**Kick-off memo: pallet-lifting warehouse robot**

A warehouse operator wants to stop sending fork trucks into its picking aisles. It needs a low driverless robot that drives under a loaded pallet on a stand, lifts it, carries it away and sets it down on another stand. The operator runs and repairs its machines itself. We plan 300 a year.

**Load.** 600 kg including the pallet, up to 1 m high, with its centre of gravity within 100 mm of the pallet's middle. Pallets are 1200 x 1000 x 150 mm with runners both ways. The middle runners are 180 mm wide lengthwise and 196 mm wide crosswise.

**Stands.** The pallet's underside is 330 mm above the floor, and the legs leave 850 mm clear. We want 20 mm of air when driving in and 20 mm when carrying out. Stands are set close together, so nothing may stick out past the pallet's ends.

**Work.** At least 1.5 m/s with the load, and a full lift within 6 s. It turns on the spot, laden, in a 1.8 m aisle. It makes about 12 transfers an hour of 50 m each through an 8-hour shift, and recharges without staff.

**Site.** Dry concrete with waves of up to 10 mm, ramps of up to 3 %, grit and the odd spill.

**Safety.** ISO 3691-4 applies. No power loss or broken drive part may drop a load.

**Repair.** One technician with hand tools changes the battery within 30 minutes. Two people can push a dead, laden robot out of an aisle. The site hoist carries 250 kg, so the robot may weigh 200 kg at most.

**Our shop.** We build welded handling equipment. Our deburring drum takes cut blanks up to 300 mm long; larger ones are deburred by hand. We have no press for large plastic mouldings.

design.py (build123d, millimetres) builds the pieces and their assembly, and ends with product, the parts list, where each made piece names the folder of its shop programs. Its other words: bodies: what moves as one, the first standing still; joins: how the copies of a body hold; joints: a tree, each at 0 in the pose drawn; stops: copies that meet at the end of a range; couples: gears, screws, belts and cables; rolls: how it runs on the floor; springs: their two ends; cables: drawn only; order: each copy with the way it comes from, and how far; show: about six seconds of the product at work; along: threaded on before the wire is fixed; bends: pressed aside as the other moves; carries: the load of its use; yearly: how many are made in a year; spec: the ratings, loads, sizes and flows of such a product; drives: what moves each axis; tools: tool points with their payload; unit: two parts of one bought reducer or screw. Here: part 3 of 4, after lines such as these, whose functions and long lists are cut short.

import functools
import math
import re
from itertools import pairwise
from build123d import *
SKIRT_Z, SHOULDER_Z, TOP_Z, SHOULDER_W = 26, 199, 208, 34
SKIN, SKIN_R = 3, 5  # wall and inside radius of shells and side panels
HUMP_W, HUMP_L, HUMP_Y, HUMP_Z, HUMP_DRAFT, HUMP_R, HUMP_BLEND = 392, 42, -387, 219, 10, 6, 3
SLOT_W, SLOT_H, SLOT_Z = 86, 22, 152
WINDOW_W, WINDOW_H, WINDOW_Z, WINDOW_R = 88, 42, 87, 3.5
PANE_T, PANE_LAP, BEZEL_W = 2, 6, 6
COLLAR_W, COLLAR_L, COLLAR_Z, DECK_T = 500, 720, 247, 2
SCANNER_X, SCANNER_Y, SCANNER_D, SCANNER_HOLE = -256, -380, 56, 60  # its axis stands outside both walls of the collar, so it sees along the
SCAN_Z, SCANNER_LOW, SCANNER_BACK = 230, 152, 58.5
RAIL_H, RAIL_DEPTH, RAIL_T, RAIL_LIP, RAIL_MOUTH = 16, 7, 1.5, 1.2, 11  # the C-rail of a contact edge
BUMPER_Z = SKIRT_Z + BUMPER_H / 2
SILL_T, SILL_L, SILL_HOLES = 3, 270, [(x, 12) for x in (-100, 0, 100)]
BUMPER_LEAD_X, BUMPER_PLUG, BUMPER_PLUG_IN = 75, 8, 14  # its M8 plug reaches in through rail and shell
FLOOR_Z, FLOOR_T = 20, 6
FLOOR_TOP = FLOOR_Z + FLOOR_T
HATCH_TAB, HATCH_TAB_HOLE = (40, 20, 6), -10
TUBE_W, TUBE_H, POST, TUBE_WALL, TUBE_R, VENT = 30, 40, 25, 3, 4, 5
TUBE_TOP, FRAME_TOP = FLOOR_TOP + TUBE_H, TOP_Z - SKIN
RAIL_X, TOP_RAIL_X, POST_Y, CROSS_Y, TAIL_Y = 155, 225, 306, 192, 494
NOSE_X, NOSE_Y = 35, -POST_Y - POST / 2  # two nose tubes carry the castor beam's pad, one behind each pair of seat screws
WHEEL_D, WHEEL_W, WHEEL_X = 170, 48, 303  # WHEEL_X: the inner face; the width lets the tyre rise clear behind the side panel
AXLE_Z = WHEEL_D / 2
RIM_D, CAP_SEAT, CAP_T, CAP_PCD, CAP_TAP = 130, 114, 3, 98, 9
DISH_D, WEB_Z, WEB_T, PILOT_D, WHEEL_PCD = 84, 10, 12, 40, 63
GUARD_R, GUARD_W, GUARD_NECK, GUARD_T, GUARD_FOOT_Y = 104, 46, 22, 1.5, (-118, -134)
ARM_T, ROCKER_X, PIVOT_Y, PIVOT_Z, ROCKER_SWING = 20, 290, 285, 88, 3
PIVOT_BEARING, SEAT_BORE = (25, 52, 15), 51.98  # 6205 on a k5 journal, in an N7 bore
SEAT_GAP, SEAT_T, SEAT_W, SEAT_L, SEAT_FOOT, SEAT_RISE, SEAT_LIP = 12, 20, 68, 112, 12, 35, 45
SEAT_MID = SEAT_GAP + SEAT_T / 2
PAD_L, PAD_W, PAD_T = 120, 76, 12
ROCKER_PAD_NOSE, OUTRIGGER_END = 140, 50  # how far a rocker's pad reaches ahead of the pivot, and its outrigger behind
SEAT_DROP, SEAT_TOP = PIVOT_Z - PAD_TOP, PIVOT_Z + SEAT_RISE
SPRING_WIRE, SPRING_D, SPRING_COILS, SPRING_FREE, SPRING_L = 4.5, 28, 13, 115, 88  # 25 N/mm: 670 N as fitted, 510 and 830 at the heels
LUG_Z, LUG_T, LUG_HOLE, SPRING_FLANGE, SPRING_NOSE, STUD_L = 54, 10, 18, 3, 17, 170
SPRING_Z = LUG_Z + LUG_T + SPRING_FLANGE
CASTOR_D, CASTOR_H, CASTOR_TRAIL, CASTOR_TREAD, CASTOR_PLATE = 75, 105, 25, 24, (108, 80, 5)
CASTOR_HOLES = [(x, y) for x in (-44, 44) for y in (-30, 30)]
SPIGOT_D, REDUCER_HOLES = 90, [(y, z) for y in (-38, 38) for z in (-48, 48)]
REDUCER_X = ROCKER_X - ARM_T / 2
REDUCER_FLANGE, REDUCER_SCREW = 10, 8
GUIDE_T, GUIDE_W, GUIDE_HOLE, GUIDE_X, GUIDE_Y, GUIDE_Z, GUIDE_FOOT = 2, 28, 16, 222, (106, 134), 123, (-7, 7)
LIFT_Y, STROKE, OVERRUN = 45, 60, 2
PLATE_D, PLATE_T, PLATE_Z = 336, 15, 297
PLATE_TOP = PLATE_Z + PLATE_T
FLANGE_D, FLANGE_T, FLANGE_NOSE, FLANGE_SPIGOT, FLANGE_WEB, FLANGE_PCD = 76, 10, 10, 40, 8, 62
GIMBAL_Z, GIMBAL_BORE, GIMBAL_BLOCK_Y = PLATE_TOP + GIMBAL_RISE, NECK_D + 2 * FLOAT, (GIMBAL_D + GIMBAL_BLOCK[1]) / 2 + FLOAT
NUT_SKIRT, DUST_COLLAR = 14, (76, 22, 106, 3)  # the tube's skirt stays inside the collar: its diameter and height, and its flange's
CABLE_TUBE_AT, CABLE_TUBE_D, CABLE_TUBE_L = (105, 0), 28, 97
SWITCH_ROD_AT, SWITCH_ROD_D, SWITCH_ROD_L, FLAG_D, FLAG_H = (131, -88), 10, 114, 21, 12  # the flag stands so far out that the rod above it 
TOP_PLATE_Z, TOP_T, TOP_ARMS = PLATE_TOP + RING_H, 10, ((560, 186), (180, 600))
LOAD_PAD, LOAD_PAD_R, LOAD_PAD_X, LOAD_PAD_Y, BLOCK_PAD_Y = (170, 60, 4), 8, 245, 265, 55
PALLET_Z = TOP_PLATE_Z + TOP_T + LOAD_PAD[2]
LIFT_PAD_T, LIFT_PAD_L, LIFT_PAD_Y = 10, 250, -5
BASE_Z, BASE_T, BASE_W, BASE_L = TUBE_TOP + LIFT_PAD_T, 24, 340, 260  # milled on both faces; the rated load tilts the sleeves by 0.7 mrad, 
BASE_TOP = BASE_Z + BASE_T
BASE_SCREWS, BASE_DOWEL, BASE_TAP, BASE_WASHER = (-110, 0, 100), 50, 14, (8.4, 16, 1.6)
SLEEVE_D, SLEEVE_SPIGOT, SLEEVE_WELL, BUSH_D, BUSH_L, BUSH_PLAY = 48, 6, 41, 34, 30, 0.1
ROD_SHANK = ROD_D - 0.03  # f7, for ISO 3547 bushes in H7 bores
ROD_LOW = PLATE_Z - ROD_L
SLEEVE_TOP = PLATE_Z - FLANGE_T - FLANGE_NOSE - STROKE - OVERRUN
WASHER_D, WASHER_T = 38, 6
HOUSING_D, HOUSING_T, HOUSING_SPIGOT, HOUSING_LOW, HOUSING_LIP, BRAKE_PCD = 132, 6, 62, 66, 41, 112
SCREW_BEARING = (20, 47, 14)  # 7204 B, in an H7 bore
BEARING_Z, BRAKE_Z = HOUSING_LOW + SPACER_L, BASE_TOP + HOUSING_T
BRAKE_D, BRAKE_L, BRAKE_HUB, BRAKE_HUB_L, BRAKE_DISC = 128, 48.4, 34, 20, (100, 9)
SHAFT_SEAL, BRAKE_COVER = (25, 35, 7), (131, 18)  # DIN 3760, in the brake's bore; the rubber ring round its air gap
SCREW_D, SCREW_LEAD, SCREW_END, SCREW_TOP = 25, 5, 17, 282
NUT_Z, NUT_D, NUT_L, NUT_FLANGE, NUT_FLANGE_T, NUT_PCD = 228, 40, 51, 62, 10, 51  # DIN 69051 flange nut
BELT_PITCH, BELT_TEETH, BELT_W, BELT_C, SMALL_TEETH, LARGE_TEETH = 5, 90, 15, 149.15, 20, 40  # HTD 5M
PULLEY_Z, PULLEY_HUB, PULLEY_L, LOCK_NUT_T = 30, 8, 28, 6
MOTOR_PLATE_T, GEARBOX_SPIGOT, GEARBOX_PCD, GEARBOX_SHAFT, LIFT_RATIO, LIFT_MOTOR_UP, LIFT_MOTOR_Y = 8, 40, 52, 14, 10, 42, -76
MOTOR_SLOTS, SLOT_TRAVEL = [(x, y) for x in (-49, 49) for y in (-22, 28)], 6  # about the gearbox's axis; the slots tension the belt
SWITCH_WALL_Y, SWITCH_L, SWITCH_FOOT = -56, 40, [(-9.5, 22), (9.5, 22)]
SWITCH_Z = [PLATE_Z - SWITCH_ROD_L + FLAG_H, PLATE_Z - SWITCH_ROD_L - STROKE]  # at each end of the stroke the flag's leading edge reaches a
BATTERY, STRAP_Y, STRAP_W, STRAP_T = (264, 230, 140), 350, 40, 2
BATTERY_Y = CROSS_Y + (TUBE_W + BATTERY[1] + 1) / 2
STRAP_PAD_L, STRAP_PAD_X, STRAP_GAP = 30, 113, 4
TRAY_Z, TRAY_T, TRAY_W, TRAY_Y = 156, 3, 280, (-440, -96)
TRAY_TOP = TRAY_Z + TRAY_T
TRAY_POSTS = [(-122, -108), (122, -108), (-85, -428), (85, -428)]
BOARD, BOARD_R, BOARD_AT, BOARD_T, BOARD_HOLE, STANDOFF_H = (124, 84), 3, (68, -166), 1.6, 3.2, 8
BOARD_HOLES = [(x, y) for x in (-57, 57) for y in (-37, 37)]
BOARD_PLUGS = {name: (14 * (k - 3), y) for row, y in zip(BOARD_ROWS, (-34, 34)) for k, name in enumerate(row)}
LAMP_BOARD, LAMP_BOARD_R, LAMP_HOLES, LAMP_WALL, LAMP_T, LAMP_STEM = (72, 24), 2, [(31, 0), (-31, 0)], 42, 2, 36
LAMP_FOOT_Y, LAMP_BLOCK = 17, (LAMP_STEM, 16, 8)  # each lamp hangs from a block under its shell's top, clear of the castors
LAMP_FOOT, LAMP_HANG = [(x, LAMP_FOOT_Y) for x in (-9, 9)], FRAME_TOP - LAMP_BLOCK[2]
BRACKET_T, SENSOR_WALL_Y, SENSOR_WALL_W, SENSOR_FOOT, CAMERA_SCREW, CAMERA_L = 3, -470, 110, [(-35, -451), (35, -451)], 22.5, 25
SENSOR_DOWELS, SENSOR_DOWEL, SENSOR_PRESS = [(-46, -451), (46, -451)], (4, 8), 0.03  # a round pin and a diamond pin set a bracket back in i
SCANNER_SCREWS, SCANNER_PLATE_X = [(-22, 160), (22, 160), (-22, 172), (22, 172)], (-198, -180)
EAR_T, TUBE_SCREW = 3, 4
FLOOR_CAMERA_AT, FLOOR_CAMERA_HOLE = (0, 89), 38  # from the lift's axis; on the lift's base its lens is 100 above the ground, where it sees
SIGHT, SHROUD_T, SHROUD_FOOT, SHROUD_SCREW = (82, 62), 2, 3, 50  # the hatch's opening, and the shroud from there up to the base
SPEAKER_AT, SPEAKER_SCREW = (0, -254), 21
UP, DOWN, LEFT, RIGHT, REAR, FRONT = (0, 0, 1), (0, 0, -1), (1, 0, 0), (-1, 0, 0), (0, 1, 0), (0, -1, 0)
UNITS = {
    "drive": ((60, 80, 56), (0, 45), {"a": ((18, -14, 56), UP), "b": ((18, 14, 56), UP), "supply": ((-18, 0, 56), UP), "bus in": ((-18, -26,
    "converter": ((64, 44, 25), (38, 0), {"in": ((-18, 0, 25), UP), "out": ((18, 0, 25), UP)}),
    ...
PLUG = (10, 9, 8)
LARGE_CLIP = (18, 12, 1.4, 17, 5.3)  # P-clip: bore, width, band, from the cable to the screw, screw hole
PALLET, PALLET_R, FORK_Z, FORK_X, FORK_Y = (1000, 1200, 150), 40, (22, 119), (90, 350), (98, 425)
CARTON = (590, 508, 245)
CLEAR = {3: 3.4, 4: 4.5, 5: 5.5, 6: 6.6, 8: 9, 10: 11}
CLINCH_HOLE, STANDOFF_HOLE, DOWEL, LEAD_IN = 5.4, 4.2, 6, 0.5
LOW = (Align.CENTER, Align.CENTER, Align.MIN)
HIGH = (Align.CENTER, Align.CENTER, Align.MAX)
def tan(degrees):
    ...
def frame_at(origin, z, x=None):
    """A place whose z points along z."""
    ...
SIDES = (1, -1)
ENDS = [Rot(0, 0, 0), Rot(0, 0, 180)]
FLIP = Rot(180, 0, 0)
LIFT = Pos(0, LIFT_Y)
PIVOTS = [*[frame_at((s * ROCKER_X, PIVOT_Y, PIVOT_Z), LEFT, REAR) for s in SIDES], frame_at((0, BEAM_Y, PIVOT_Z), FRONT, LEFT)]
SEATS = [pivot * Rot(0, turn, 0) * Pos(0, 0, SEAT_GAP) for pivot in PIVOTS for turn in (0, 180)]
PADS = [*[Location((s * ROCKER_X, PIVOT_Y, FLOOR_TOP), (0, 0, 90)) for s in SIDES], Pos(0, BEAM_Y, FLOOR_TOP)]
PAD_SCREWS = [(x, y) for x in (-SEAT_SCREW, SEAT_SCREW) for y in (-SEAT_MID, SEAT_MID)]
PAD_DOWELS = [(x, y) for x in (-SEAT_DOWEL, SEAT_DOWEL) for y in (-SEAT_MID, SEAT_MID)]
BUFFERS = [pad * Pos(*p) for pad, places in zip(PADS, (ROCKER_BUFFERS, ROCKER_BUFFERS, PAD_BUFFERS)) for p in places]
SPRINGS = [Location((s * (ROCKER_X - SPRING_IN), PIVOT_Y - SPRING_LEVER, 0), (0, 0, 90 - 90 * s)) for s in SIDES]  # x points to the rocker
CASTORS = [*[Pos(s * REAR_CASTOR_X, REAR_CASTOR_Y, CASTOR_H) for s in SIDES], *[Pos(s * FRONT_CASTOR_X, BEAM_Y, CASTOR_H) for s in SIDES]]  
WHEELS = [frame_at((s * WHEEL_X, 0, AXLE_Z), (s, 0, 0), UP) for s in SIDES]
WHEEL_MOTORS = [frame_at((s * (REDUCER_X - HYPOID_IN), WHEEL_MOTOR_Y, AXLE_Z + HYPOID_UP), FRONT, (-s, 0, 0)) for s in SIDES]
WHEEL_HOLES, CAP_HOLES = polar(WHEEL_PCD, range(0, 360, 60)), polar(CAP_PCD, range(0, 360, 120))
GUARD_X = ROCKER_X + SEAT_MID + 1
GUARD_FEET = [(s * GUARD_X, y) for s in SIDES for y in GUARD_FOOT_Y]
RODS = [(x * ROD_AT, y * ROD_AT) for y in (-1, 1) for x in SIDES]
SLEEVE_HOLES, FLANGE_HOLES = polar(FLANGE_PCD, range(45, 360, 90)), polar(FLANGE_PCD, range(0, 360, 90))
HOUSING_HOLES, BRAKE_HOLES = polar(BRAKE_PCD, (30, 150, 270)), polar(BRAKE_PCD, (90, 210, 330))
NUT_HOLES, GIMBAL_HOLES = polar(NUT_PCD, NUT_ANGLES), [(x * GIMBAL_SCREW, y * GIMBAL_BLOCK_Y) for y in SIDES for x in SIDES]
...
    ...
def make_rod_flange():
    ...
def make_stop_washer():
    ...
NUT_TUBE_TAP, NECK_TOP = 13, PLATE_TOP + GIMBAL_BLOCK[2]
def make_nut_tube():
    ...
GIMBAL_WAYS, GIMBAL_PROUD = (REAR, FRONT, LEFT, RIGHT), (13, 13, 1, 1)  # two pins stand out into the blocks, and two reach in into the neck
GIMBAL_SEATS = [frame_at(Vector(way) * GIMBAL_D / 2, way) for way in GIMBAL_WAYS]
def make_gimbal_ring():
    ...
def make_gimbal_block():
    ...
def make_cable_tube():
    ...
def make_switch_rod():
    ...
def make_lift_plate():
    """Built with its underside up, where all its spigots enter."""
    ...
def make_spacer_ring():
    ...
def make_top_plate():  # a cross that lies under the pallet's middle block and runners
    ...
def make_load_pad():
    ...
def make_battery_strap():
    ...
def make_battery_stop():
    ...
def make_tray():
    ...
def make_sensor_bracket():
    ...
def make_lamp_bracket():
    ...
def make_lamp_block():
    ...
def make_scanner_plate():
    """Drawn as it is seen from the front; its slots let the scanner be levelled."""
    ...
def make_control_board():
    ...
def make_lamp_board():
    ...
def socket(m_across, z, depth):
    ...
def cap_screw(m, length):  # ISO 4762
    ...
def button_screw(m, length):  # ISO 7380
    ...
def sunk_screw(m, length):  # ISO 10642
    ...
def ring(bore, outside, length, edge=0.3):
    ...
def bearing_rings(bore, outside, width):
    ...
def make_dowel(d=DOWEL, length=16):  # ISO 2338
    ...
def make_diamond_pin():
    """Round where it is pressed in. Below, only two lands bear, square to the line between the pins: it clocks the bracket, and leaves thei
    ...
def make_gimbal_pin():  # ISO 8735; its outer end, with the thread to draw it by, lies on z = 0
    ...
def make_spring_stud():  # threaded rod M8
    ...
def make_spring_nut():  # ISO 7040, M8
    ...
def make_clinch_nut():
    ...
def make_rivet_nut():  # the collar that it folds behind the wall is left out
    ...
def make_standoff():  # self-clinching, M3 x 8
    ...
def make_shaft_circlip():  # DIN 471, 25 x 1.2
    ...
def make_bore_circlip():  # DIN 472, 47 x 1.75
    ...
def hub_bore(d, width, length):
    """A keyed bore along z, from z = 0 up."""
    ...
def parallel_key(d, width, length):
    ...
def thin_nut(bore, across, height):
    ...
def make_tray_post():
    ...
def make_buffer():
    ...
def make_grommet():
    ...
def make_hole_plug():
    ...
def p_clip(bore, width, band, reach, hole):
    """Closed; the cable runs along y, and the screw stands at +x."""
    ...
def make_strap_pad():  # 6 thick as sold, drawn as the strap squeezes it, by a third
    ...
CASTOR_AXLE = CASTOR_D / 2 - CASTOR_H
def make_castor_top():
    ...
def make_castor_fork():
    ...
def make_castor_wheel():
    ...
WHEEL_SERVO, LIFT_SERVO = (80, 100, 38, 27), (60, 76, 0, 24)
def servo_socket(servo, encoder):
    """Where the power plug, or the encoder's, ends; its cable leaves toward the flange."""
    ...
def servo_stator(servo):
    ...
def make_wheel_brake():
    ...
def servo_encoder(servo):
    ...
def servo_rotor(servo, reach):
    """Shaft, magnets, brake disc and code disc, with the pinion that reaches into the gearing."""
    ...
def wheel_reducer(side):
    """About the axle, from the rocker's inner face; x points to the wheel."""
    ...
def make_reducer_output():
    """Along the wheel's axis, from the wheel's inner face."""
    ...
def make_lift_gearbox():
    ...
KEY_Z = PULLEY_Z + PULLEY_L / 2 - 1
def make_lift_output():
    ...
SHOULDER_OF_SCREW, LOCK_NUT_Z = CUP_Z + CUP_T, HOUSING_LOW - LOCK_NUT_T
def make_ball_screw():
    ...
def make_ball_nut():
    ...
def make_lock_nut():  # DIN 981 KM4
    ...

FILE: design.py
def make_brake_body():
    with BuildPart() as body:
        turned((BRAKE_HUB + 1, 9.1), (BRAKE_D - 1, 9.1), (BRAKE_D - 1, 16.2), (BRAKE_D, 16.2), (BRAKE_D, BRAKE_L, 1), (BRAKE_HUB + 1, BRAKE_L))  # armature and coil
        with Locations(*BRAKE_HOLES):
            Cylinder(5, 10, align=LOW)
        with Locations((-BRAKE_D / 2, 0, 26)):
            Box(10, 8, 8)
        drill(6.4, BRAKE_L, BRAKE_HOLES, BRAKE_L)
    return body.part


def make_shaft_seal():
    bore, outside, width = SHAFT_SEAL
    with BuildPart() as seal:
        turned((bore + 2, 0), (outside, 0, 0.4), (outside, width, 0.4), (bore + 2, width), (bore, width - 2), (bore, width - 3), (bore + 2, 2))
    return seal.part


def make_brake_rotor():
    with BuildPart() as rotor:
        turned((0, 0), (BRAKE_HUB, 0), (BRAKE_HUB, 0.1), (BRAKE_DISC[0], 0.1), BRAKE_DISC, (BRAKE_HUB, BRAKE_DISC[1]), (BRAKE_HUB, BRAKE_HUB_L), (0, BRAKE_HUB_L))
        hub_bore(SCREW_BEARING[0], 6, BRAKE_HUB_L)
    return rotor.part


LARGE_R, SMALL_R = [n * BELT_PITCH / math.tau for n in (LARGE_TEETH, SMALL_TEETH)]
BELT_SLANT = math.asin((LARGE_R - SMALL_R) / BELT_C)
BELT_RUN, SMALL_WRAP = BELT_C * math.cos(BELT_SLANT), SMALL_R * (math.pi - 2 * BELT_SLANT)
BELT_TOOTH, BELT_LAND, BELT_BACK = [(0.58, 1.94), (1.07, 1.61), (1.44, 0.97), (1.6, 0)], 0.57, 1.17


def on_belt(s, out):
    """The point s along the belt from where it leaves the large pulley, that far outside the pitch line; the small pulley lies at +x."""
    sin, cos = math.sin(BELT_SLANT), math.cos(BELT_SLANT)
    if s < BELT_RUN:
        return (LARGE_R + out) * sin + s * cos, (LARGE_R + out) * cos - s * sin
    if (s := s - BELT_RUN) < SMALL_WRAP:
        turn = math.pi / 2 - BELT_SLANT - s / SMALL_R
        return BELT_C + (SMALL_R + out) * math.cos(turn), (SMALL_R + out) * math.sin(turn)
    if (s := s - SMALL_WRAP) < BELT_RUN:
        return BELT_C + (SMALL_R + out) * sin - s * cos, -(SMALL_R + out) * cos - s * sin
    turn = BELT_SLANT - math.pi / 2 - (s - BELT_RUN) / LARGE_R
    return (LARGE_R + out) * math.cos(turn), (LARGE_R + out) * math.sin(turn)


def make_belt():
    tooth = [*[(-u, h) for u, h in BELT_TOOTH[::-1]], *BELT_TOOTH]
    inside = [on_belt((k + 0.5) * BELT_PITCH + u, -BELT_LAND - h) for k in range(BELT_TEETH) for u, h in tooth]
    (x1, y1), (x2, y2) = on_belt(0, BELT_BACK), on_belt(BELT_RUN, BELT_BACK)
    with BuildPart() as belt:
        with BuildLine() as back:
            Line((x1, y1), (x2, y2))
            ThreePointArc((x2, y2), (BELT_C + SMALL_R + BELT_BACK, 0), (x2, -y2))
            Line((x2, -y2), (x1, -y1))
            ThreePointArc((x1, -y1), (-LARGE_R - BELT_BACK, 0), (x1, y1))
        extrude(Face(back.wire(), [Wire.make_polygon(inside)]), BELT_W, dir=UP)
    return belt.part


def pulley(teeth, bore, hub, flange, along, centre):
    """along: a place on the belt that lies on this pulley; centre: its axis's x on the belt."""
    tip = teeth * BELT_PITCH / math.tau - BELT_LAND
    x, y = on_belt((along // BELT_PITCH + 0.5) * BELT_PITCH, 0)
    with BuildPart() as wheel:
        with BuildSketch(Plane.XY.offset(PULLEY_HUB)):
            Circle(tip)
            with PolarLocations(tip, teeth, math.degrees(math.atan2(y, x - centre))):
                SlotOverall(4.4, 3.2, mode=Mode.SUBTRACT)
        extrude(amount=PULLEY_L - PULLEY_HUB)
        with Locations((0, 0, PULLEY_HUB), (0, 0, PULLEY_L - 1.5)):
            Cylinder(flange / 2, 1.5, align=LOW)
        Cylinder(hub / 2, PULLEY_HUB, align=LOW)
        hub_bore(bore, 5, PULLEY_L)
        drill(4, hub / 2, [frame_at((0, hub / 2, PULLEY_HUB / 2), REAR)])
    return wheel.part


def make_set_screw():  # ISO 4026, M4 x 6
    with BuildPart() as screw:
        turned((0, -6), (4, -6, 0.7), (4, 0, 0.3), (0, 0))
        socket(2, 0, 2.5)
    return screw.part


# ======== Bought units: electrics ========
def plugs(sockets):
    with Locations(*[frame_at(at, way, LEFT if way in (UP, DOWN, REAR, FRONT) else REAR) for at, way in sockets.values()]):
        Box(*PLUG, align=LOW)

def boxed(unit):
    (w, l, h), (x, y), sockets = UNITS[unit]
    with BuildPart() as case:
        slab(w, l, h, 20 if unit == "contactor" else 3)
        with Locations((x, y), (-x, -y)):
            Box(*((14, 20) if abs(x) > abs(y) else (20, 14)), EAR_T, align=LOW)
        with Locations(*[(x, y), (-x, -y)]):
            Cylinder(CLEAR[4] / 2, EAR_T, align=LOW, mode=Mode.SUBTRACT)
        if unit == "computer":  # cooling fins
            with Locations((0, 0, h)):
                with GridLocations(9, 0, 15, 1):
                    Box(5, l, 6, align=HIGH, mode=Mode.SUBTRACT)
        if unit == "floor camera":  # lens and ring light, behind their glass
            drill(FLOOR_CAMERA_HOLE - 4, 0.5, [FLIP])
        if unit == "block":  # a cap over the fuses of each plus bar
            with BuildSketch(Plane.XY.offset(h)):
                with GridLocations(w / 2 - 2, 0, 2, 1):
                    RectangleRounded(w / 2 - 6, l - 16, 3)
            extrude(amount=8)
        plugs(sockets)
    return case.part


# Its plugs stand at its rear corners, where a hand reaches them once the rear shell is off.
BATTERY_SOCKETS = {name: ((way[0] * BATTERY[0] / 2, 89.5, z), way) for name, way, z in (("plus", LEFT, 124), ("minus", LEFT, 99), ("charge", LEFT, 74), ("data", RIGHT, 99), ("switch", RIGHT, 124))}


def make_battery():
    with BuildPart() as pack:
        slab(*BATTERY, 5)
        with BuildSketch(Plane.XY.offset(96)):  # the handle
            with Locations((0, BATTERY[1] / 2)):
                RectangleRounded(120, 56, 10)
                RectangleRounded(104, 42, 4, mode=Mode.SUBTRACT)
        extrude(amount=10)
        plugs(BATTERY_SOCKETS)
    return pack.part


def make_speaker():
    with BuildPart() as speaker:
        slab(52, 52, 2, 5)
        turned((0, 2), (48, 2), (30, 16), (36, 16), (36, 30, 1), (0, 30))
        with Locations(FLIP):
            Cone(10, 22, 10, align=HIGH, mode=Mode.SUBTRACT)
        drill(CLEAR[3], 2, [(x * SPEAKER_SCREW, y * SPEAKER_SCREW) for x in SIDES for y in SIDES], 2)
    return speaker.part


SCANNER_SOCKET = {"lead": ((30, -10, SCANNER_LOW + 13), LEFT)}


def make_scanner():
    with BuildPart() as scanner:
        with Locations((0, (SCANNER_BACK - 30) / 2, SCANNER_LOW)):
            Box(60, SCANNER_BACK + 30, FRAME_TOP - 3 - SCANNER_LOW, align=LOW)
        fillet(scanner.edges().filter_by(Axis.Z).group_by(Axis.Y)[0], 12)
        turned((0, FRAME_TOP - 3), (SCANNER_D, FRAME_TOP - 3), (SCANNER_D, SCAN_Z - 10), (SCANNER_D - 3, SCAN_Z - 10), (SCANNER_D - 3, SCAN_Z + 10), (SCANNER_D, SCAN_Z + 10), (SCANNER_D, COLLAR_Z, 1.5), (0, COLLAR_Z))
        drill(4, 10, [frame_at((x, SCANNER_BACK, z), REAR) for x, z in SCANNER_SCREWS])
        plugs(SCANNER_SOCKET)
    return scanner.part


CAMERA_LENSES, DEPTH_CAMERA, WINDOW_CAMERA = [(-26, 0), (0, 0), (26, 0)], (90, 25, 12), (76, 34, 4)
DEPTH_SOCKETS = {"data": ((DEPTH_CAMERA[0] / 2 - 1, 0, 10), LEFT)}
WINDOW_SOCKETS, REAR_SOCKETS = [{name: ((way[0] * (w / 2 - 1), 0, 10), way) for name, way in (("data", LEFT), ("field", RIGHT))} for w, _, _ in (WINDOW_CAMERA, DEPTH_CAMERA)]


def camera(w, h, r, sockets):
    """Its back lies on z = 0, and it looks along z."""
    with BuildPart() as case:
        slab(w, h, CAMERA_L, r)
        drill(12, 1, CAMERA_LENSES, CAMERA_L)
        drill(3, 8, [Pos(s * CAMERA_SCREW, 0) * FLIP for s in SIDES])
        plugs(sockets)
    return case.part


def make_camera_lens():
    with BuildPart() as lens:
        Cylinder(6, 1, align=LOW)
    return lens.part


CONTACTS, CONTACT_SOCKET = [(-20, 0), (20, 0)], {"lead": ((-WINDOW_W / 2 - 4, 0, 12), RIGHT)}


def make_contact_block():
    with BuildPart() as block:
        slab(WINDOW_W + 8, WINDOW_H + 8, CAMERA_L, 4)
        with Locations(*[(x, y, CAMERA_L - 2) for x, y in CONTACTS]):
            add(make_contact(), mode=Mode.SUBTRACT)
        drill(3, 8, [Pos(s * CAMERA_SCREW, 0) * FLIP for s in SIDES])
        plugs(CONTACT_SOCKET)
    return block.part


def make_contact():
    with BuildPart() as contact:
        slab(28, 24, 5, 4)
    return contact.part


def make_sensor():
    """M12 barrel; its face lies on z = 0."""
    with BuildPart() as sensor:
        turned((0, -SWITCH_L - 6), (7, -SWITCH_L - 6), (9, -SWITCH_L), (12, -SWITCH_L), (12, 0, LEAD_IN), (0, 0))
    return sensor.part


AERIAL_SOCKET = {"lead": ((-40, 0, 0), DOWN)}


def make_aerial():
    with BuildPart() as aerial:
        slab(100, 16, 2, 2)
        plugs(AERIAL_SOCKET)
    return aerial.part


BUTTON_DEPTH = 26
BUTTON_SOCKET = {"lead": ((0, 0, -BUTTON_DEPTH), DOWN)}


def button_body(head, height):
    with BuildPart() as body:
        turned((0, -BUTTON_DEPTH), (14, -BUTTON_DEPTH), (14, -15), (16, -15), (16, 0), (head, 0), (head, height, 0.8), (12, height), (12, -6), (0, -6))
        plugs(BUTTON_SOCKET)
    return body.part


def make_stop_head():
    with BuildPart() as head:
        turned((0, -2), (12, -2), (12, 7), (29, 7), (29, 13, 2), (0, 14))
    return head.part


def make_start_head():
    with BuildPart() as head:
        turned((0, -3.5), (12, -3.5), (12, 2.3, 0.3), (0, 2.3))
    return head.part


def make_key_barrel():  # the key is out
    with BuildPart() as barrel:
        add(make_start_head())
        with Locations((0, 0, 3)):
            Box(1.6, 7, 5, align=HIGH, mode=Mode.SUBTRACT)
    return barrel.part


def make_rescue_socket():  # with its cap on
    with BuildPart() as inlet:
        turned((0, -BUTTON_DEPTH), (14, -BUTTON_DEPTH), (14, -15), (16, -15), (16, 0), (19, 0), (19, 2), (17, 2), (17, 9, 1), (0, 9))
        plugs(BUTTON_SOCKET)
    return inlet.part


# ======== The load ========
def make_pallet():
    w, l, h = PALLET
    with BuildPart() as pallet:
        slab(w, l, h, PALLET_R)
        for s in SIDES:
            with Locations((s * sum(FORK_X) / 2, 0, FORK_Z[0])):
                Box(FORK_X[1] - FORK_X[0], l, FORK_Z[1] - FORK_Z[0], align=LOW, mode=Mode.SUBTRACT)
            with Locations((0, s * sum(FORK_Y) / 2, FORK_Z[0])):
                Box(w, FORK_Y[1] - FORK_Y[0], FORK_Z[1] - FORK_Z[0], align=LOW, mode=Mode.SUBTRACT)
        with GridLocations(sum(FORK_X), sum(FORK_Y), 2, 2):  # windows between the runners
            Box(FORK_X[1] - FORK_X[0], FORK_Y[1] - FORK_Y[0], FORK_Z[0], align=LOW, mode=Mode.SUBTRACT)
        with Locations((0, 0, FORK_Z[1])):  # ribs under the deck
            for pitch, span, size, along in ((sum(FORK_X), FORK_X, (30, l), LEFT), (sum(FORK_Y), FORK_Y, (w, 38), REAR)):
                step = (span[1] - span[0]) / 7
                with Locations(*[Vector(along) * (s * (pitch / 2 + k * step)) for s in SIDES for k in range(-3, 4)]):
                    Box(*size, 18, align=LOW, mode=Mode.SUBTRACT)
    return pallet.part


def make_carton():
    with BuildPart() as carton:
        Box(*CARTON, align=LOW)
        fillet(carton.edges(), 4)
        with Locations((0, 0, CARTON[2])):
            Box(CARTON[0], 4, 3, align=HIGH, mode=Mode.SUBTRACT)  # where the flaps meet
    return carton.part


# ======== Assembly ========
def on(places, holes, z=0):
    """Each hole of each place, at height z."""
    return [place * Pos(x, y, z) for place in places for x, y in holes]


ALONG, UPRIGHT = Rot(0, 0, 90), Rot(0, 90, 0)
TUBE_Z, TOP_TUBE_Z = FLOOR_TOP + TUBE_H / 2, FRAME_TOP - POST / 2
REDUCERS = [Pos(s * REDUCER_X, 0, AXLE_Z) for s in SIDES]
ROD_AXES = [LIFT * Pos(*p) for p in RODS]
SCREW_AXIS, GEARBOX_AXIS = LIFT * Rot(0, 0, -90), LIFT * Location((0, -BELT_C, 0), (0, 0, -90))  # x points along the belt
PIVOT_RINGS = [seat_ * Pos(0, 0, SEAT_T - PIVOT_BEARING[2]) for seat_ in SEATS]
SCREW_RINGS = [LIFT * Pos(0, 0, BEARING_Z + k * SCREW_BEARING[2]) for k in range(2)]
SLOT_CAMERAS = [end * frame_at((0, SENSOR_WALL_Y, SLOT_Z), FRONT, LEFT) for end in ENDS]
OBSTACLE_CAMERA, CONTACT_BLOCK = [end * frame_at((0, SENSOR_WALL_Y, WINDOW_Z), FRONT, LEFT) for end in ENDS]
SCANNERS = [end * Pos(SCANNER_X, SCANNER_Y) for end in ENDS]
SCANNER_PLATES = [end * frame_at((0, NOSE_Y, 0), FRONT, LEFT) for end in ENDS]
AERIALS = [end * Pos(0, HUMP_Y, HUMP_Z - SKIN - 2) for end in ENDS]
STOPS, STARTS, KEY, RESCUE = [end * STOP_AT for end in ENDS], [end * START_AT for end in ENDS], ENDS[1] * KEY_AT, ENDS[1] * RESCUE_AT
BUTTONS = [*STOPS, *STARTS, KEY, RESCUE]
BUMPER_PLACES = [end * p for end in ENDS for p in BUMPER_SCREWS]
GUIDES = [Pos(s * GUIDE_X, 0) for s in SIDES]
GIMBAL = LIFT * Pos(0, 0, GIMBAL_Z)
GIMBAL_PINS = [GIMBAL * p * Pos(0, 0, out) for p, out in zip(GIMBAL_SEATS, GIMBAL_PROUD)]
LOAD_PADS = [LIFT * end * p * Pos(0, 0, TOP_PLATE_Z + TOP_T) for end in ENDS for p in (Pos(0, LOAD_PAD_Y), Pos(LOAD_PAD_X, 0) * ALONG, Pos(0, BLOCK_PAD_Y))]
PACK = Pos(0, BATTERY_Y, FLOOR_TOP)
STRAP_SCREWS, SCANNER_PLATE_SCREWS = [Pos(s * RAIL_X, STRAP_Y, TUBE_TOP) for s in SIDES], on(SCANNER_PLATES, [(x, TOP_TUBE_Z) for x in SCANNER_PLATE_X])
RIVET_NUTS = [*[Pos(*p, FRAME_TOP) for p in DECK_SCREWS], *STRAP_SCREWS, *SCANNER_PLATE_SCREWS]

if __name__ == "__main__":
    long_rail, battery_rail, post, top_rail, top_cross, outrigger, tie = make_long_rail(), make_battery_rail(), make_post(), make_top_rail(), make_top_cross(), make_outrigger(), make_tie()
    rocker_pad, lift_pad, corner_bar, hatch_tab, rivet_nut, buffer, dowel = make_rocker_pad(), make_lift_pad(), make_corner_bar(), make_hatch_tab(), make_rivet_nut(), make_buffer(), make_dowel()
    rocker, castor_plate, pivot_pin, bearing_seat, shaft_circlip = make_rocker(), make_castor_plate(), make_pivot_pin(), make_bearing_seat(), make_shaft_circlip()
    spring_lug, spring_seat, rocker_spring, spring_cap, spring_stud, spring_nut = make_spring_lug(), make_spring_seat(), make_rocker_spring(), make_spring_cap(), make_spring_stud(), make_spring_nut()
    gimbal_pin, gimbal_block, sill, lamp_block, nose_tube = make_gimbal_pin(), make_gimbal_block(), make_sill(), make_lamp_block(), make_nose_tube()
    pivot_inner, pivot_outer = bearing_rings(*PIVOT_BEARING)
    screw_inner, screw_outer = bearing_rings(*SCREW_BEARING)
    castor_top, castor_fork, castor_wheel = make_castor_top(), make_castor_fork(), make_castor_wheel()
    wheel_stator, wheel_brake, wheel_encoder, wheel_rotor, reducer_output = servo_stator(WHEEL_SERVO), make_wheel_brake(), servo_encoder(WHEEL_SERVO), servo_rotor(WHEEL_SERVO, 100), make_reducer_output()
    wheel_hub, tyre, hub_cap, cable_guide, grommet = make_wheel_hub(), make_tyre(), make_hub_cap(), make_cable_guide(), make_grommet()
    spacer, guide_sleeve, bush, guide_rod, rod_flange, stop_washer = make_spacer(), make_guide_sleeve(), ring(ROD_SHANK + BUSH_PLAY, BUSH_D, BUSH_L), make_guide_rod(), make_rod_flange(), make_stop_washer()
    pulley_key, set_screw, slot_washer, sensor, sensor_nut, load_pad = parallel_key(0, 5, 20), make_set_screw(), ring(6.4, 12, 1.6, 0.1), make_sensor(), thin_nut(12, 17, 4), make_load_pad()
    battery_stop, drive, converter, tray_post, clinch_nut, standoff = make_battery_stop(), boxed("drive"), boxed("converter"), make_tray_post(), make_clinch_nut(), make_standoff()
    sensor_bracket, camera_lens, contact, scanner, scanner_plate = make_sensor_bracket(), make_camera_lens(), make_contact(), make_scanner(), make_scanner_plate()
    lamp_bracket, lamp_board, lamp_lens, slot_pane, aerial = make_lamp_bracket(), make_lamp_board(), make_lamp_lens(), make_slot_pane(), make_aerial()
    end_shell, bumper_rail, bumper, carton = make_end_shell(), make_bumper_rail(), make_bumper(), make_carton()
    filler, drive_lid, strap_pad, large_clip = make_filler(), make_drive_lid(), make_strap_pad(), p_clip(*LARGE_CLIP)
    lifting_boss, hole_plug, base_washer, sensor_dowel, diamond_pin = make_lifting_boss(), make_hole_plug(), ring(*BASE_WASHER, 0.1), make_dowel(*SENSOR_DOWEL), make_diamond_pin()
    stop_body, stop_head, start_body, start_head, button_nut = button_body(24, 3), make_stop_head(), button_body(19, 2), make_start_head(), thin_nut(16, 19, 3)

    assembly = Compound(children=[
        Location() * make_floor_plate(),  # Floor plate-1
        *[Pos(s * RAIL_X, (NOSE_Y + CROSS_FRONT) / 2, TUBE_Z) * ALONG * long_rail for s in SIDES],  # Long rail
        *[Pos(s * RAIL_X, (TAIL_Y + CROSS_REAR) / 2, TUBE_Z) * ALONG * battery_rail for s in SIDES],  # Battery rail
        Pos(0, CROSS_Y, TUBE_Z) * make_cross_beam(),  # Cross beam-1
        Pos(0, NOSE_Y + TUBE_W / 2, TUBE_Z) * make_front_cross(),  # Front cross-1
        *[Pos(s * NOSE_X, (NOSE_Y + NOSE_END) / 2, TUBE_Z) * ALONG * nose_tube for s in SIDES],  # Nose tube
        *[end * Pos(s * RAIL_X, -POST_Y, (TUBE_TOP + FRAME_TOP - POST) / 2) * UPRIGHT * post for end in ENDS for s in SIDES],  # Post
        *[end * Pos(0, -POST_Y, TOP_TUBE_Z) * top_cross for end in ENDS],  # Top cross
        *[Pos(s * TOP_RAIL_X, 0, TOP_TUBE_Z) * ALONG * top_rail for s in SIDES],  # Top rail
        *[pad * rocker_pad for pad in PADS[:2]],  # Rocker pad
        PADS[2] * make_seat_pad(),  # Seat pad-1
        *[Pos(s * (PAD_X - TUBE_W / 2), (CROSS_REAR + PIVOT_Y + OUTRIGGER_END) / 2, TUBE_Z) * ALONG * outrigger for s in SIDES],  # Outrigger
        *[Pos(s * (RAIL_X + PAD_X - TUBE_W / 2) / 2, POST_Y, TUBE_Z) * tie for s in SIDES],  # Tie
        *[LIFT * Pos(s * RAIL_X, LIFT_PAD_Y, TUBE_TOP) * lift_pad for s in SIDES],  # Lift pad
        *[end * Pos(0, 0, BUMPER_Z) * Rot(0, turn, 0) * corner_bar for end in ENDS for turn in (0, 180)],  # Corner bar
        *[p * Pos(-HATCH_TAB_HOLE, 0, FLOOR_T) * hatch_tab for p in HATCH_SCREWS],  # Hatch tab
        *[Pos(*p, FRAME_TOP) * lifting_boss for p in BOSSES],  # Lifting boss
        *[p * rivet_nut for p in RIVET_NUTS],  # Rivet nut

        *[p * Pos(0, 0, PAD_T) * buffer for p in BUFFERS],  # Buffer
        *[p * dowel for p in on(PADS, PAD_DOWELS, PAD_T - 8)],  # Seat dowel
        *[p * rocker for p in PIVOTS[:2]],  # Rocker
        PIVOTS[2] * make_castor_beam(),  # Castor beam-1
        *[p * castor_plate for p in CASTORS],  # Castor plate
        *[p * Pos(0, 0, LUG_Z) * spring_lug for p in SPRINGS],  # Spring lug
        *[p * Pos(0, 0, SPRING_Z) * spring_seat for p in SPRINGS],  # Spring seat
        *[p * Pos(0, 0, SPRING_Z) * rocker_spring for p in SPRINGS],  # Rocker spring
        *[p * Pos(0, 0, SPRING_Z + SPRING_L) * spring_cap for p in SPRINGS],  # Spring cap
        *[p * Pos(0, 0, FLOOR_TOP + STUD_L) * spring_stud for p in SPRINGS],  # Spring stud
        *[p * Pos(0, 0, SPRING_Z + SPRING_L + SPRING_FLANGE) * spring_nut for p in SPRINGS],  # Spring nut
        *[p * pivot_pin for p in PIVOTS],  # Pivot pin
        *[p * bearing_seat for p in SEATS],  # Bearing seat
        *[p * pivot_inner for p in PIVOT_RINGS],  # Pivot inner ring
        *[p * pivot_outer for p in PIVOT_RINGS],  # Pivot outer ring
        *[p * Pos(0, 0, SEAT_T) * shaft_circlip for p in SEATS],  # Pivot circlip
        *[p * cap_screw(10, 25) for p in on(PADS, PAD_SCREWS, PAD_T + SEAT_FOOT)],  # Seat screw
        *[p * castor_top for p in CASTORS],  # Castor top
        *[p * castor_fork for p in CASTORS],  # Castor fork
        *[p * Pos(s * (CASTOR_TREAD / 2 + 2), CASTOR_TRAIL, CASTOR_AXLE) * UPRIGHT * castor_wheel for p in CASTORS for s in SIDES],  # Castor wheel
        *[p * FLIP * cap_screw(8, 16) for p in on(CASTORS, CASTOR_HOLES, -CASTOR_PLATE[2])],  # Castor screw

        REDUCERS[0] * wheel_reducer(1),  # Left reducer-1
        REDUCERS[1] * wheel_reducer(-1),  # Right reducer-1
        *[p * reducer_output for p in WHEELS],  # Reducer output
        *[p * wheel_stator for p in WHEEL_MOTORS],  # Wheel stator
        *[p * wheel_rotor for p in WHEEL_MOTORS],  # Wheel rotor
        *[p * wheel_brake for p in WHEEL_MOTORS],  # Wheel brake
        *[p * wheel_encoder for p in WHEEL_MOTORS],  # Wheel encoder
        *[p * frame_at((-s * REDUCER_FLANGE, y, z), (-s, 0, 0)) * cap_screw(REDUCER_SCREW, 25) for s, p in zip(SIDES, REDUCERS) for y, z in REDUCER_HOLES],  # Reducer screw
        *[p * wheel_hub for p in WHEELS],  # Wheel hub
        *[p * tyre for p in WHEELS],  # Tyre
        *[p * cap_screw(8, 25) for p in on(WHEELS, WHEEL_HOLES, WEB_Z + WEB_T)],  # Wheel screw
        *[p * Pos(0, 0, WHEEL_W - CAP_T) * hub_cap for p in WHEELS],  # Hub cap
        *[p * sunk_screw(3, 10) for p in on(WHEELS, CAP_HOLES, WHEEL_W)],  # Cap screw
        Pos(GUARD_X, 0) * make_left_guard(),  # Left guard-1
        Pos(-GUARD_X, 0) * make_right_guard(),  # Right guard-1
        *[Pos(*p, FLOOR_TOP + GUARD_T) * button_screw(4, 6) for p in GUARD_FEET],  # Guard foot screw
        *[Pos(s * (ROCKER_X + SEAT_MID), y, SEAT_TOP + GUARD_T) * button_screw(4, 6) for s in SIDES for y in GUARD_TOP_SCREWS],  # Guard top screw
        *[p * cable_guide for p in GUIDES],  # Cable guide
        *[p * grommet for p in on(GUIDES, [(0, y) for y in GUIDE_Y], GUIDE_Z)],  # Grommet
        *[p * button_screw(4, 6) for p in on(GUIDES, GUIDE_SCREWS, TUBE_TOP + GUIDE_T)],  # Guide screw

        *[p * dowel for p in on([LIFT], BASE_DOWELS, BASE_Z - 8)],  # Base dowel
        LIFT * Pos(0, 0, BASE_Z) * make_lift_base(),  # Lift base-1
        *[p * base_washer for p in on([LIFT], BASE_HOLES, BASE_TOP)],  # Base washer
        *[p * cap_screw(8, 35) for p in on([LIFT], BASE_HOLES, BASE_TOP + BASE_WASHER[2])],  # Base screw
        LIFT * make_screw_housing(),  # Screw housing-1
        *[p * sunk_screw(6, 16) for p in on([LIFT], HOUSING_HOLES, BRAKE_Z)],  # Housing screw
        *[p * screw_inner for p in SCREW_RINGS],  # Thrust inner ring
        *[p * screw_outer for p in SCREW_RINGS],  # Thrust outer ring
        LIFT * Pos(0, 0, GROOVE_Z) * make_bore_circlip(),  # Housing circlip-1
        *[LIFT * Pos(0, 0, z) * spacer for z in (GROOVE_Z, HOUSING_LOW)],  # Spacer
        LIFT * Pos(0, 0, BRAKE_Z) * make_brake_body(),  # Lift brake-1
        SCREW_AXIS * Pos(0, 0, BRAKE_Z) * make_brake_rotor(),  # Brake disc-1
        LIFT * Pos(0, 0, BRAKE_Z) * ring(BRAKE_D, *BRAKE_COVER),  # Brake cover-1
        LIFT * Pos(0, 0, BRAKE_Z + BRAKE_L - SHAFT_SEAL[2]) * make_shaft_seal(),  # Brake seal-1
        LIFT * make_drip_cup(),  # Drip cup-1
        *[p * cap_screw(6, 65) for p in on([LIFT], BRAKE_HOLES, BRAKE_Z + BRAKE_L)],  # Brake screw
        SCREW_AXIS * make_ball_screw(),  # Ball screw-1
        LIFT * Pos(0, 0, NUT_Z) * make_ball_nut(),  # Ball nut-1
        SCREW_AXIS * Pos(SCREW_BEARING[0] / 2, 0, BRAKE_Z + BRAKE_HUB_L / 2) * parallel_key(0, 6, 14),  # Brake key-1
        SCREW_AXIS * Pos(0, 0, LOCK_NUT_Z) * make_lock_nut(),  # Lock nut-1
        *[p * Pos(d / 2, 0, KEY_Z) * pulley_key for p, d in ((SCREW_AXIS, SCREW_END), (GEARBOX_AXIS, GEARBOX_SHAFT))],  # Pulley key
        SCREW_AXIS * Pos(0, 0, PULLEY_Z) * pulley(LARGE_TEETH, SCREW_END, 38, 68, (BELT_TEETH - 8) * BELT_PITCH, 0),  # Large pulley-1
        GEARBOX_AXIS * Pos(0, 0, PULLEY_Z) * pulley(SMALL_TEETH, GEARBOX_SHAFT, 27, 36, BELT_RUN + SMALL_WRAP / 2, BELT_C),  # Small pulley-1
        *[p * frame_at((0, d / 2 + 6, PULLEY_Z + PULLEY_HUB / 2), REAR) * set_screw for p, d in ((SCREW_AXIS, SCREW_END), (GEARBOX_AXIS, GEARBOX_SHAFT))],  # Set screw
        SCREW_AXIS * Pos(0, 0, PULLEY_Z + PULLEY_HUB + 2.5) * make_belt(),  # Belt-1
        GEARBOX * Pos(0, 0, -MOTOR_PLATE_T) * make_motor_plate(),  # Motor plate-1
        GEARBOX * make_lift_gearbox(),  # Lift gearbox-1
        GEARBOX_AXIS * Pos(0, 0, BASE_Z) * make_lift_output(),  # Gearbox output-1
        LIFT_MOTOR * servo_stator(LIFT_SERVO),  # Lift stator-1
        LIFT_MOTOR * servo_rotor(LIFT_SERVO, 65),  # Lift rotor-1
        LIFT_MOTOR * servo_encoder(LIFT_SERVO),  # Lift encoder-1
        *[p * FLIP * cap_screw(5, 16) for p in on([GEARBOX], GEARBOX_HOLES, -MOTOR_PLATE_T)],  # Gearbox screw
        *[p * FLIP * slot_washer for p in on([GEARBOX], MOTOR_SLOTS, -MOTOR_PLATE_T)],  # Slot washer
        *[p * FLIP * cap_screw(6, 20) for p in on([GEARBOX], MOTOR_SLOTS, -MOTOR_PLATE_T - 1.6)],  # Slot screw
        *[p * guide_sleeve for p in ROD_AXES],  # Guide sleeve
        *[p * Pos(0, 0, z) * bush for z in (SLEEVE_TOP - BUSH_L - 1, ROD_LOW + OVERRUN + 1) for p in ROD_AXES],  # Bush
        *[p * cap_screw(6, 20) for p in on(ROD_AXES, SLEEVE_HOLES, BASE_TOP + FLANGE_T)],  # Sleeve screw
        SWITCH_BRACKET * make_switch_bracket(),  # Switch bracket-1

        *[p * button_screw(4, 12) for p in on([SWITCH_BRACKET], SWITCH_FOOT, BRACKET_T)],  # Switch bracket screw
        *[p * sensor for p in SWITCHES],  # Limit switch
        *[LIFT * frame_at((SWITCH_ROD_AT[0], SWITCH_WALL_Y + y, z), way) * sensor_nut for y, way in ((0, FRONT), (BRACKET_T, REAR)) for z in SWITCH_Z],  # Switch nut

        LIFT * make_nut_tube(),  # Nut tube-1
        *[p * FLIP * cap_screw(6, 20) for p in on([LIFT], NUT_HOLES, NUT_Z)],  # Nut screw
        LIFT * Pos(0, 0, PLATE_TOP) * FLIP * make_lift_plate(),  # Lift plate-1
        GIMBAL * make_gimbal_ring(),  # Gimbal ring-1
        *[p * gimbal_pin for p in GIMBAL_PINS],  # Gimbal pin
        *[LIFT * Pos(0, s * GIMBAL_BLOCK_Y, PLATE_TOP) * gimbal_block for s in SIDES],  # Gimbal block
        *[p * cap_screw(6, 40) for p in on([LIFT], GIMBAL_HOLES, NECK_TOP)],  # Gimbal screw
        *[p * Pos(0, 0, ROD_LOW) * guide_rod for p in ROD_AXES],  # Guide rod
        *[p * Pos(0, 0, PLATE_Z) * rod_flange for p in ROD_AXES],  # Rod flange
        *[p * Pos(0, 0, PLATE_Z + FLANGE_WEB) * cap_screw(10, 25) for p in ROD_AXES],  # Rod screw
        *[p * FLIP * cap_screw(6, 20) for p in on(ROD_AXES, FLANGE_HOLES, PLATE_Z - FLANGE_T)],  # Flange screw
        *[p * Pos(0, 0, ROD_LOW - WASHER_T) * stop_washer for p in ROD_AXES],  # Stop washer
        *[p * Pos(0, 0, ROD_LOW - WASHER_T) * FLIP * button_screw(10, 25) for p in ROD_AXES],  # Stop screw
        LIFT * Pos(*CABLE_TUBE_AT, PLATE_Z) * make_cable_tube(),  # Cable tube-1
        LIFT * Pos(*SWITCH_ROD_AT, PLATE_Z) * make_switch_rod(),  # Switch rod-1
        LIFT * Pos(*SWITCH_ROD_AT, PLATE_TOP) * cap_screw(5, 25),  # Switch rod screw-1
        LIFT * Pos(0, 0, PLATE_TOP) * make_spacer_ring(),  # Spacer ring-1
        LIFT * Pos(0, 0, TOP_PLATE_Z) * make_top_plate(),  # Top plate-1
        *[p * sunk_screw(6, 55) for p in on([LIFT], RING_HOLES, TOP_PLATE_Z + TOP_T)],  # Top screw
        *[p * load_pad for p in LOAD_PADS],  # Load pad
        PALLET_SENSOR * sensor,  # Pallet sensor-1
        PALLET_SENSOR * Pos(0, 0, -TOP_T) * FLIP * sensor_nut,  # Sensor nut-1

        PACK * make_battery(),  # Battery-1
        Pos(0, STRAP_Y) * make_battery_strap(),  # Battery strap-1
        *[Pos(s * STRAP_PAD_X, STRAP_Y, FLOOR_TOP + BATTERY[2] + STRAP_GAP) * strap_pad for s in SIDES],  # Strap pad
        *[p * Pos(0, 0, STRAP_T) * button_screw(5, 12) for p in STRAP_SCREWS],  # Strap screw
        *[p * battery_stop for p in BATTERY_STOPS],  # Battery stop
        *[p * Pos(0, 0, BRACKET_T) * button_screw(5, 8) for p in BATTERY_STOP_FEET],  # Battery stop screw
        *[p * sill for p in SILLS],  # Sill
        *[p * Pos(0, 0, SILL_T) * button_screw(5, 8) for p in SILL_SCREWS],  # Sill screw
        *[p * drive for p in DRIVES],  # Servo drive
        CONVERTERS[0] * converter,  # Converter 24 V-1
        CONVERTERS[1] * converter,  # Converter 12 V-1
        CONTACTOR * boxed("contactor"),  # Contactor-1
        BLOCK * boxed("block"),  # Distribution block-1
        FUSE * boxed("fuse"),  # Main fuse-1
        FLOOR_CAMERA * boxed("floor camera"),  # Floor camera-1
        *[p * Pos(0, 0, EAR_T) * button_screw(4, 8) for p in FLOOR_EARS + FUSE_EARS + CAMERA_EARS],  # Unit screw
        Pos(*SPEAKER_AT, FLOOR_TOP) * make_speaker(),  # Speaker-1
        *[Pos(*p, FLOOR_TOP + 2) * button_screw(3, 6) for p in SPEAKER_SCREWS],  # Speaker screw
        *[Pos(*p, FLOOR_TOP) * tray_post for p in TRAY_POSTS],  # Tray post
        Pos(0, 0, TRAY_Z) * make_tray(),  # Tray-1
        *[Pos(*p, TRAY_TOP) * button_screw(5, 12) for p in TRAY_POSTS],  # Tray screw
        *[p * Pos(0, 0, -TRAY_T) * FLIP * clinch_nut for p in TRAY_EARS],  # Tray nut
        COMPUTER * boxed("computer"),  # Computer-1
        NETWORK * boxed("network"),  # Network switch-1
        SAFETY * boxed("safety"),  # Safety controller-1
        TERMINALS * boxed("terminals"),  # Terminal strip-1
        *[p * Pos(0, 0, EAR_T) * button_screw(4, 10) for p in TRAY_EARS],  # Tray unit screw
        *[p * standoff for p in on([CONTROL_BOARD], BOARD_HOLES, -STANDOFF_H)],  # Board standoff
        CONTROL_BOARD * make_control_board(),  # Control board-1
        *[p * button_screw(3, 6) for p in on([CONTROL_BOARD], BOARD_HOLES, BOARD_T)],  # Board screw
        *[end * Pos(0, SENSOR_WALL_Y, FLOOR_TOP) * sensor_bracket for end in ENDS],  # Sensor bracket
        *[p * Pos(0, 0, BRACKET_T - SENSOR_DOWEL[1]) * sensor_dowel for p in SENSOR_PINS[::2]],  # Sensor dowel
        *[p * Pos(0, 0, BRACKET_T - SENSOR_DOWEL[1]) * diamond_pin for p in SENSOR_PINS[1::2]],  # Diamond pin
        *[p * Pos(0, 0, BRACKET_T) * button_screw(5, 8) for p in SENSOR_FEET],  # Sensor bracket screw
        SLOT_CAMERAS[0] * camera(*DEPTH_CAMERA, DEPTH_SOCKETS),  # Depth camera-1
        SLOT_CAMERAS[1] * camera(*DEPTH_CAMERA, REAR_SOCKETS),  # Rear camera-1
        OBSTACLE_CAMERA * camera(*WINDOW_CAMERA, WINDOW_SOCKETS),  # Obstacle camera-1
        *[p * camera_lens for p in on([*SLOT_CAMERAS, OBSTACLE_CAMERA], CAMERA_LENSES, CAMERA_L - 1)],  # Camera lens
        CONTACT_BLOCK * make_contact_block(),  # Contact block-1
        *[p * contact for p in on([CONTACT_BLOCK], CONTACTS, CAMERA_L - 2)],  # Charging contact
        *[p * FLIP * button_screw(3, 8) for p in on([SLOT_CAMERAS[0], OBSTACLE_CAMERA, SLOT_CAMERAS[1], CONTACT_BLOCK], [(s * CAMERA_SCREW, 0) for s in SIDES], -BRACKET_T)],  # Camera screw
        *[p * scanner for p in SCANNERS],  # Scanner
        *[p * scanner_plate for p in SCANNER_PLATES],  # Scanner plate
        *[p * FLIP * button_screw(4, 10) for p in on(SCANNER_PLATES, [(SCANNER_X + x, z) for x, z in SCANNER_SCREWS])],  # Scanner screw
        *[p * Pos(0, 0, BRACKET_T) * button_screw(5, 16) for p in SCANNER_PLATE_SCREWS],  # Scanner plate screw
        *[p * Pos(0, LAMP_FOOT_Y, -LAMP_BLOCK[2]) * lamp_block for p in LAMP_BRACKETS],  # Lamp block
        *[p * lamp_bracket for p in LAMP_BRACKETS],  # Lamp bracket
        *[p * standoff for p in on(LAMP_BOARDS, LAMP_HOLES, -STANDOFF_H)],  # Lamp standoff
        *[p * lamp_board for p in LAMP_BOARDS],  # Lamp board
        *[p * button_screw(3, 6) for p in on(LAMP_BOARDS, LAMP_HOLES, BOARD_T)],  # Lamp screw
        *[p * button_screw(4, 8) for p in on(LAMP_BRACKETS, LAMP_FOOT, LAMP_T)],  # Lamp bracket screw
        *[p * large_clip for p in LARGE_CLIPS],  # Large clip
        *[p * button_screw(5, 12) for p in LARGE_CLIP_SCREWS],  # Large clip screw

        *[end * end_shell for end in ENDS],  # End shell
        *[p * lamp_lens for p in LENSES],  # Lamp lens
        *[end * wall_at(SLOT_Z) * Pos(0, 0, -PANE_T) * slot_pane for end in ENDS],  # Slot pane
        wall_at(WINDOW_Z) * Pos(0, 0, -PANE_T) * make_window_pane(),  # Window pane-1
        wall_at(WINDOW_Z) * make_bezel(),  # Bezel-1
        *[p * aerial for p in AERIALS],  # Aerial
        *[end * bumper_rail for end in ENDS],  # Bumper rail
        *[end * bumper for end in ENDS],  # Bumper
        *[p * Pos(0, 0, RAIL_T) * button_screw(4, 12) for p in BUMPER_PLACES],  # Bumper screw
        ENDS[0] * make_side_panel(),  # Side panel-1
        ENDS[1] * make_service_panel(),  # Service panel-1
        *[Pos(*p, SKIRT_Z + SKIN) * clinch_nut for p in PANEL_SCREWS],  # Panel nut
        *[Pos(*p, FLOOR_Z) * FLIP * sunk_screw(4, 12) for p in PANEL_SCREWS],  # Panel screw
        *[p * stop_body for p in STOPS],  # Stop button
        *[p * stop_head for p in STOPS],  # Stop mushroom
        STARTS[0] * start_body,  # Start button-1
        STARTS[0] * start_head,  # Start plunger-1
        STARTS[1] * start_body,  # Reset button-1
        STARTS[1] * start_head,  # Reset plunger-1
        KEY * start_body,  # Release switch-1
        KEY * make_key_barrel(),  # Release barrel-1
        RESCUE * make_rescue_socket(),  # Rescue socket-1
        *[p * Pos(0, 0, -SKIN) * FLIP * button_nut for p in BUTTONS],  # Button nut
        *[end * Pos(0, 0, FRAME_TOP) * filler for end in ENDS],  # Filler
        Location() * make_deck(),  # Deck-1
        *[Pos(*p, TOP_Z + DECK_T) * button_screw(5, 16) for p in DECK_SCREWS],  # Deck screw
        *[p * Pos(0, 0, -DECK_T) * FLIP * clinch_nut for p in LID_SCREWS],  # Lid nut
        LIDS["Service lid"][0] * make_service_lid(),  # Service lid-1
        *[p * drive_lid for p in LIDS["Drive lid"]],  # Drive lid
        *[p * Pos(0, 0, DECK_T) * button_screw(4, 8) for p in LID_SCREWS],  # Lid screw
        *[Pos(*p, TOP_Z + DECK_T) * hole_plug for p in BOSSES],  # Hole plug
        LIFT * Pos(0, 0, TOP_Z + DECK_T) * make_dust_collar(),  # Dust collar-1
        *[p * FLIP * clinch_nut for p in on([LIFT], DUST_HOLES, TOP_Z)],  # Collar nut
        *[p * button_screw(4, 8) for p in on([LIFT], DUST_HOLES, TOP_Z + DECK_T + DUST_COLLAR[3])],  # Collar screw
        Location() * make_hatch(),  # Hatch-1
        SHROUD * make_camera_shroud(),  # Camera shroud-1
        *[p * button_screw(4, 8) for p in on([SHROUD], SHROUD_HOLES, SHROUD_FOOT)],  # Shroud screw
        *[p * FLIP * sunk_screw(4, 12) for p in HATCH_SCREWS],  # Hatch screw

        LIFT * Pos(0, 0, PALLET_Z) * make_pallet(),  # Pallet-1
        *[LIFT * Pos(0, -s * (CARTON[1] / 2 + 1), PALLET_Z + PALLET[2]) * carton for s in SIDES],  # Carton
    ])


# ======== Harness ========
BEND = 3.3  # bend radius, in diameters


def jack(place, sockets, name):
    """Where a cable leaves its plug; z points along the cable."""
    at, way = (UNITS[sockets][2] if isinstance(sockets, str) else sockets)[name]
    return place * frame_at(at, way) * Pos(0, 0, PLUG[2])


def board_jack(name):
    return CONTROL_BOARD * Pos(*BOARD_PLUGS[name], BOARD_T)


def motor_jack(place, servo, encoder):
    return place * servo_socket(servo, encoder) * FLIP


def cable(d, colour, start, end, run, rides=("frame", 0)):
    """run: its corners, each by the coordinates that change. A bare letter takes that of the end; a bare number goes so far out of a slanted plug.
    rides: the moving body that carries the start, and how many of the points."""
    corners = [start.position]
    for move in run.split():
        changes = {axis: float(value) if value else getattr(end.position, axis.upper()) for axis, value in re.findall(r"([xyz])(-?[\d.]*)", move)}
        corners.append(Vector(*{**dict(zip("xyz", corners[-1])), **changes}.values()) if changes else (start * Pos(0, 0, float(move))).position)
    corners.append(end.position)
    points = [(corners[0], Plane(start).z_dir)]
    for before, corner, after in zip(corners, corners[1:], corners[2:]):
        into, out = (corner - before).normalized(), (after - corner).normalized()
        reach = BEND * d * tan(into.get_angle(out) / 2)
        points += [(corner - into * reach, into), (corner + out * reach, out)]
    points.append((corners[-1], -Plane(end).z_dir))
    body, count = rides
    return {"d": d, "finish": f"{colour} rubber", "through": [[body if k < count else "frame", [round(v, 2) for v in at], [round(v, 4) for v in way]] for k, (at, way) in enumerate(points)]}


SENSOR_LEAD, AERIAL_LEADS = Pos(0, 0, -SWITCH_L - 6) * FLIP, [jack(p, AERIAL_SOCKET, "lead") for p in AERIALS]
BRAKE_LEAD, SPEAKER_LEAD = LIFT * frame_at((-BRAKE_D / 2 - 5, 0, BRAKE_Z + 26), RIGHT), Pos(*SPEAKER_AT, FLOOR_TOP) * frame_at((-18, 0, 23), RIGHT)
LAMP_LEADS = [p * frame_at((0, -LAMP_BOARD[1] / 2, BOARD_T + 1.2), FRONT) for p in LAMP_BOARDS]
BUTTON_LEADS = [jack(p, BUTTON_SOCKET, "lead") for p in BUTTONS]
BUMPER_LEADS = [end * BUMPER_LEAD * Pos(0, 0, -BUMPER_PLUG_IN) * FLIP for end in ENDS]
CABLES = [
    cable(8, "red", jack(PACK, BATTERY_SOCKETS, "plus"), jack(FUSE, "fuse", "in"), "x210 y x"),  # battery plus to the fuse
    cable(8, "red", jack(FUSE, "fuse", "out"), jack(BLOCK, "block", "battery"), "z140 x210 y340 x167y285 y195 y155z115 y-170 x y"),  # fuse to block
    cable(8, "black", jack(PACK, BATTERY_SOCKETS, "minus"), jack(BLOCK, "block", "minus"), "x180 y270 x167y225 y200 y160z106 y-140 x140y-180 y x"),  # battery minus to the block
    cable(7, "red", jack(BLOCK, "block", "to contactor"), jack(CONTACTOR, "contactor", "in"), "z125 x160 y x"),  # block to contactor
    cable(7, "red", jack(CONTACTOR, "contactor", "out"), jack(BLOCK, "block", "from contactor"), "z120 y-195 xy-230 y"),  # contactor to the switched side of the block
    cable(7, "red", jack(CONTACT_BLOCK, CONTACT_SOCKET, "lead"), jack(PACK, BATTERY_SOCKETS, "charge"), "x80 x120z x170 y"),  # charging contacts
    cable(6, "red", jack(BLOCK, "block", "left"), jack(DRIVES[0], "drive", "supply"), "z125 x93y-205 y-135 x165 y55 xy90 y"),  # left drive
    cable(6, "red", jack(BLOCK, "block", "right"), jack(DRIVES[1], "drive", "supply"), "z130 y-190 y-160z115 y-90 z160 x-130 z110 y x"),  # right drive
    cable(5, "red", jack(BLOCK, "block", "lift"), jack(DRIVES[2], "drive", "supply"), "z130 y-295 x y"),  # lift drive
    cable(4, "red", jack(BLOCK, "block", "24 V"), jack(CONVERTERS[0], "converter", "in"), "z85 y x"),  # 24 V converter
    cable(4, "red", jack(BLOCK, "block", "12 V"), jack(CONVERTERS[1], "converter", "in"), "z110 x55 z80 y x"),  # 12 V converter
    cable(4, "blue", jack(CONVERTERS[0], "converter", "out"), jack(TERMINALS, "terminals", "converter"), "z75 x145 y z195 x"),  # 24 V to the terminals
    cable(4, "blue", jack(CONVERTERS[1], "converter", "out"), jack(COMPUTER, "computer", "right 4"), "z70 y-145z80 z140 y x-145 z"),  # 12 V to the computer
    cable(3, "blue", jack(TERMINALS, "terminals", "board"), board_jack("supply"), "z195 x50 y x"),  # 24 V to the control board
    cable(3, "blue", jack(TERMINALS, "terminals", "safety"), jack(SAFETY, "safety", "front 4"), "z195 y-218 z x"),  # 24 V to the safety controller
    cable(3, "blue", jack(TERMINALS, "terminals", "network"), jack(NETWORK, "network", "supply"), "z200 y-225 x-10 z y"),  # 24 V to the switch
    cable(8, "orange", motor_jack(WHEEL_MOTORS[0], WHEEL_SERVO, False), jack(DRIVES[0], "drive", "a"), "y-85 y-40z160 xy20 y", ("left rocker", 7)),  # left motor and brake
    cable(4, "green", motor_jack(WHEEL_MOTORS[0], WHEEL_SERVO, True), jack(DRIVES[0], "drive", "b"), "y-20 y40z166 y x", ("left rocker", 5)),  # left encoder
    cable(8, "orange", motor_jack(WHEEL_MOTORS[1], WHEEL_SERVO, False), jack(DRIVES[1], "drive", "a"), "y-20 y40z166 y90 xy", ("right rocker", 5)),  # right motor and brake
    cable(4, "green", motor_jack(WHEEL_MOTORS[1], WHEEL_SERVO, True), jack(DRIVES[1], "drive", "b"), "y-85 y-40z160 xy20 y", ("right rocker", 7)),  # right encoder
    cable(5, "orange", motor_jack(LIFT_MOTOR, LIFT_SERVO, False), jack(DRIVES[2], "drive", "a"), "y-190 x-80 y-215 xy-225 y"),  # lift motor
    cable(4, "green", motor_jack(LIFT_MOTOR, LIFT_SERVO, True), jack(DRIVES[2], "drive", "b"), "y-235 y-215z125 y-190 x y"),  # lift encoder
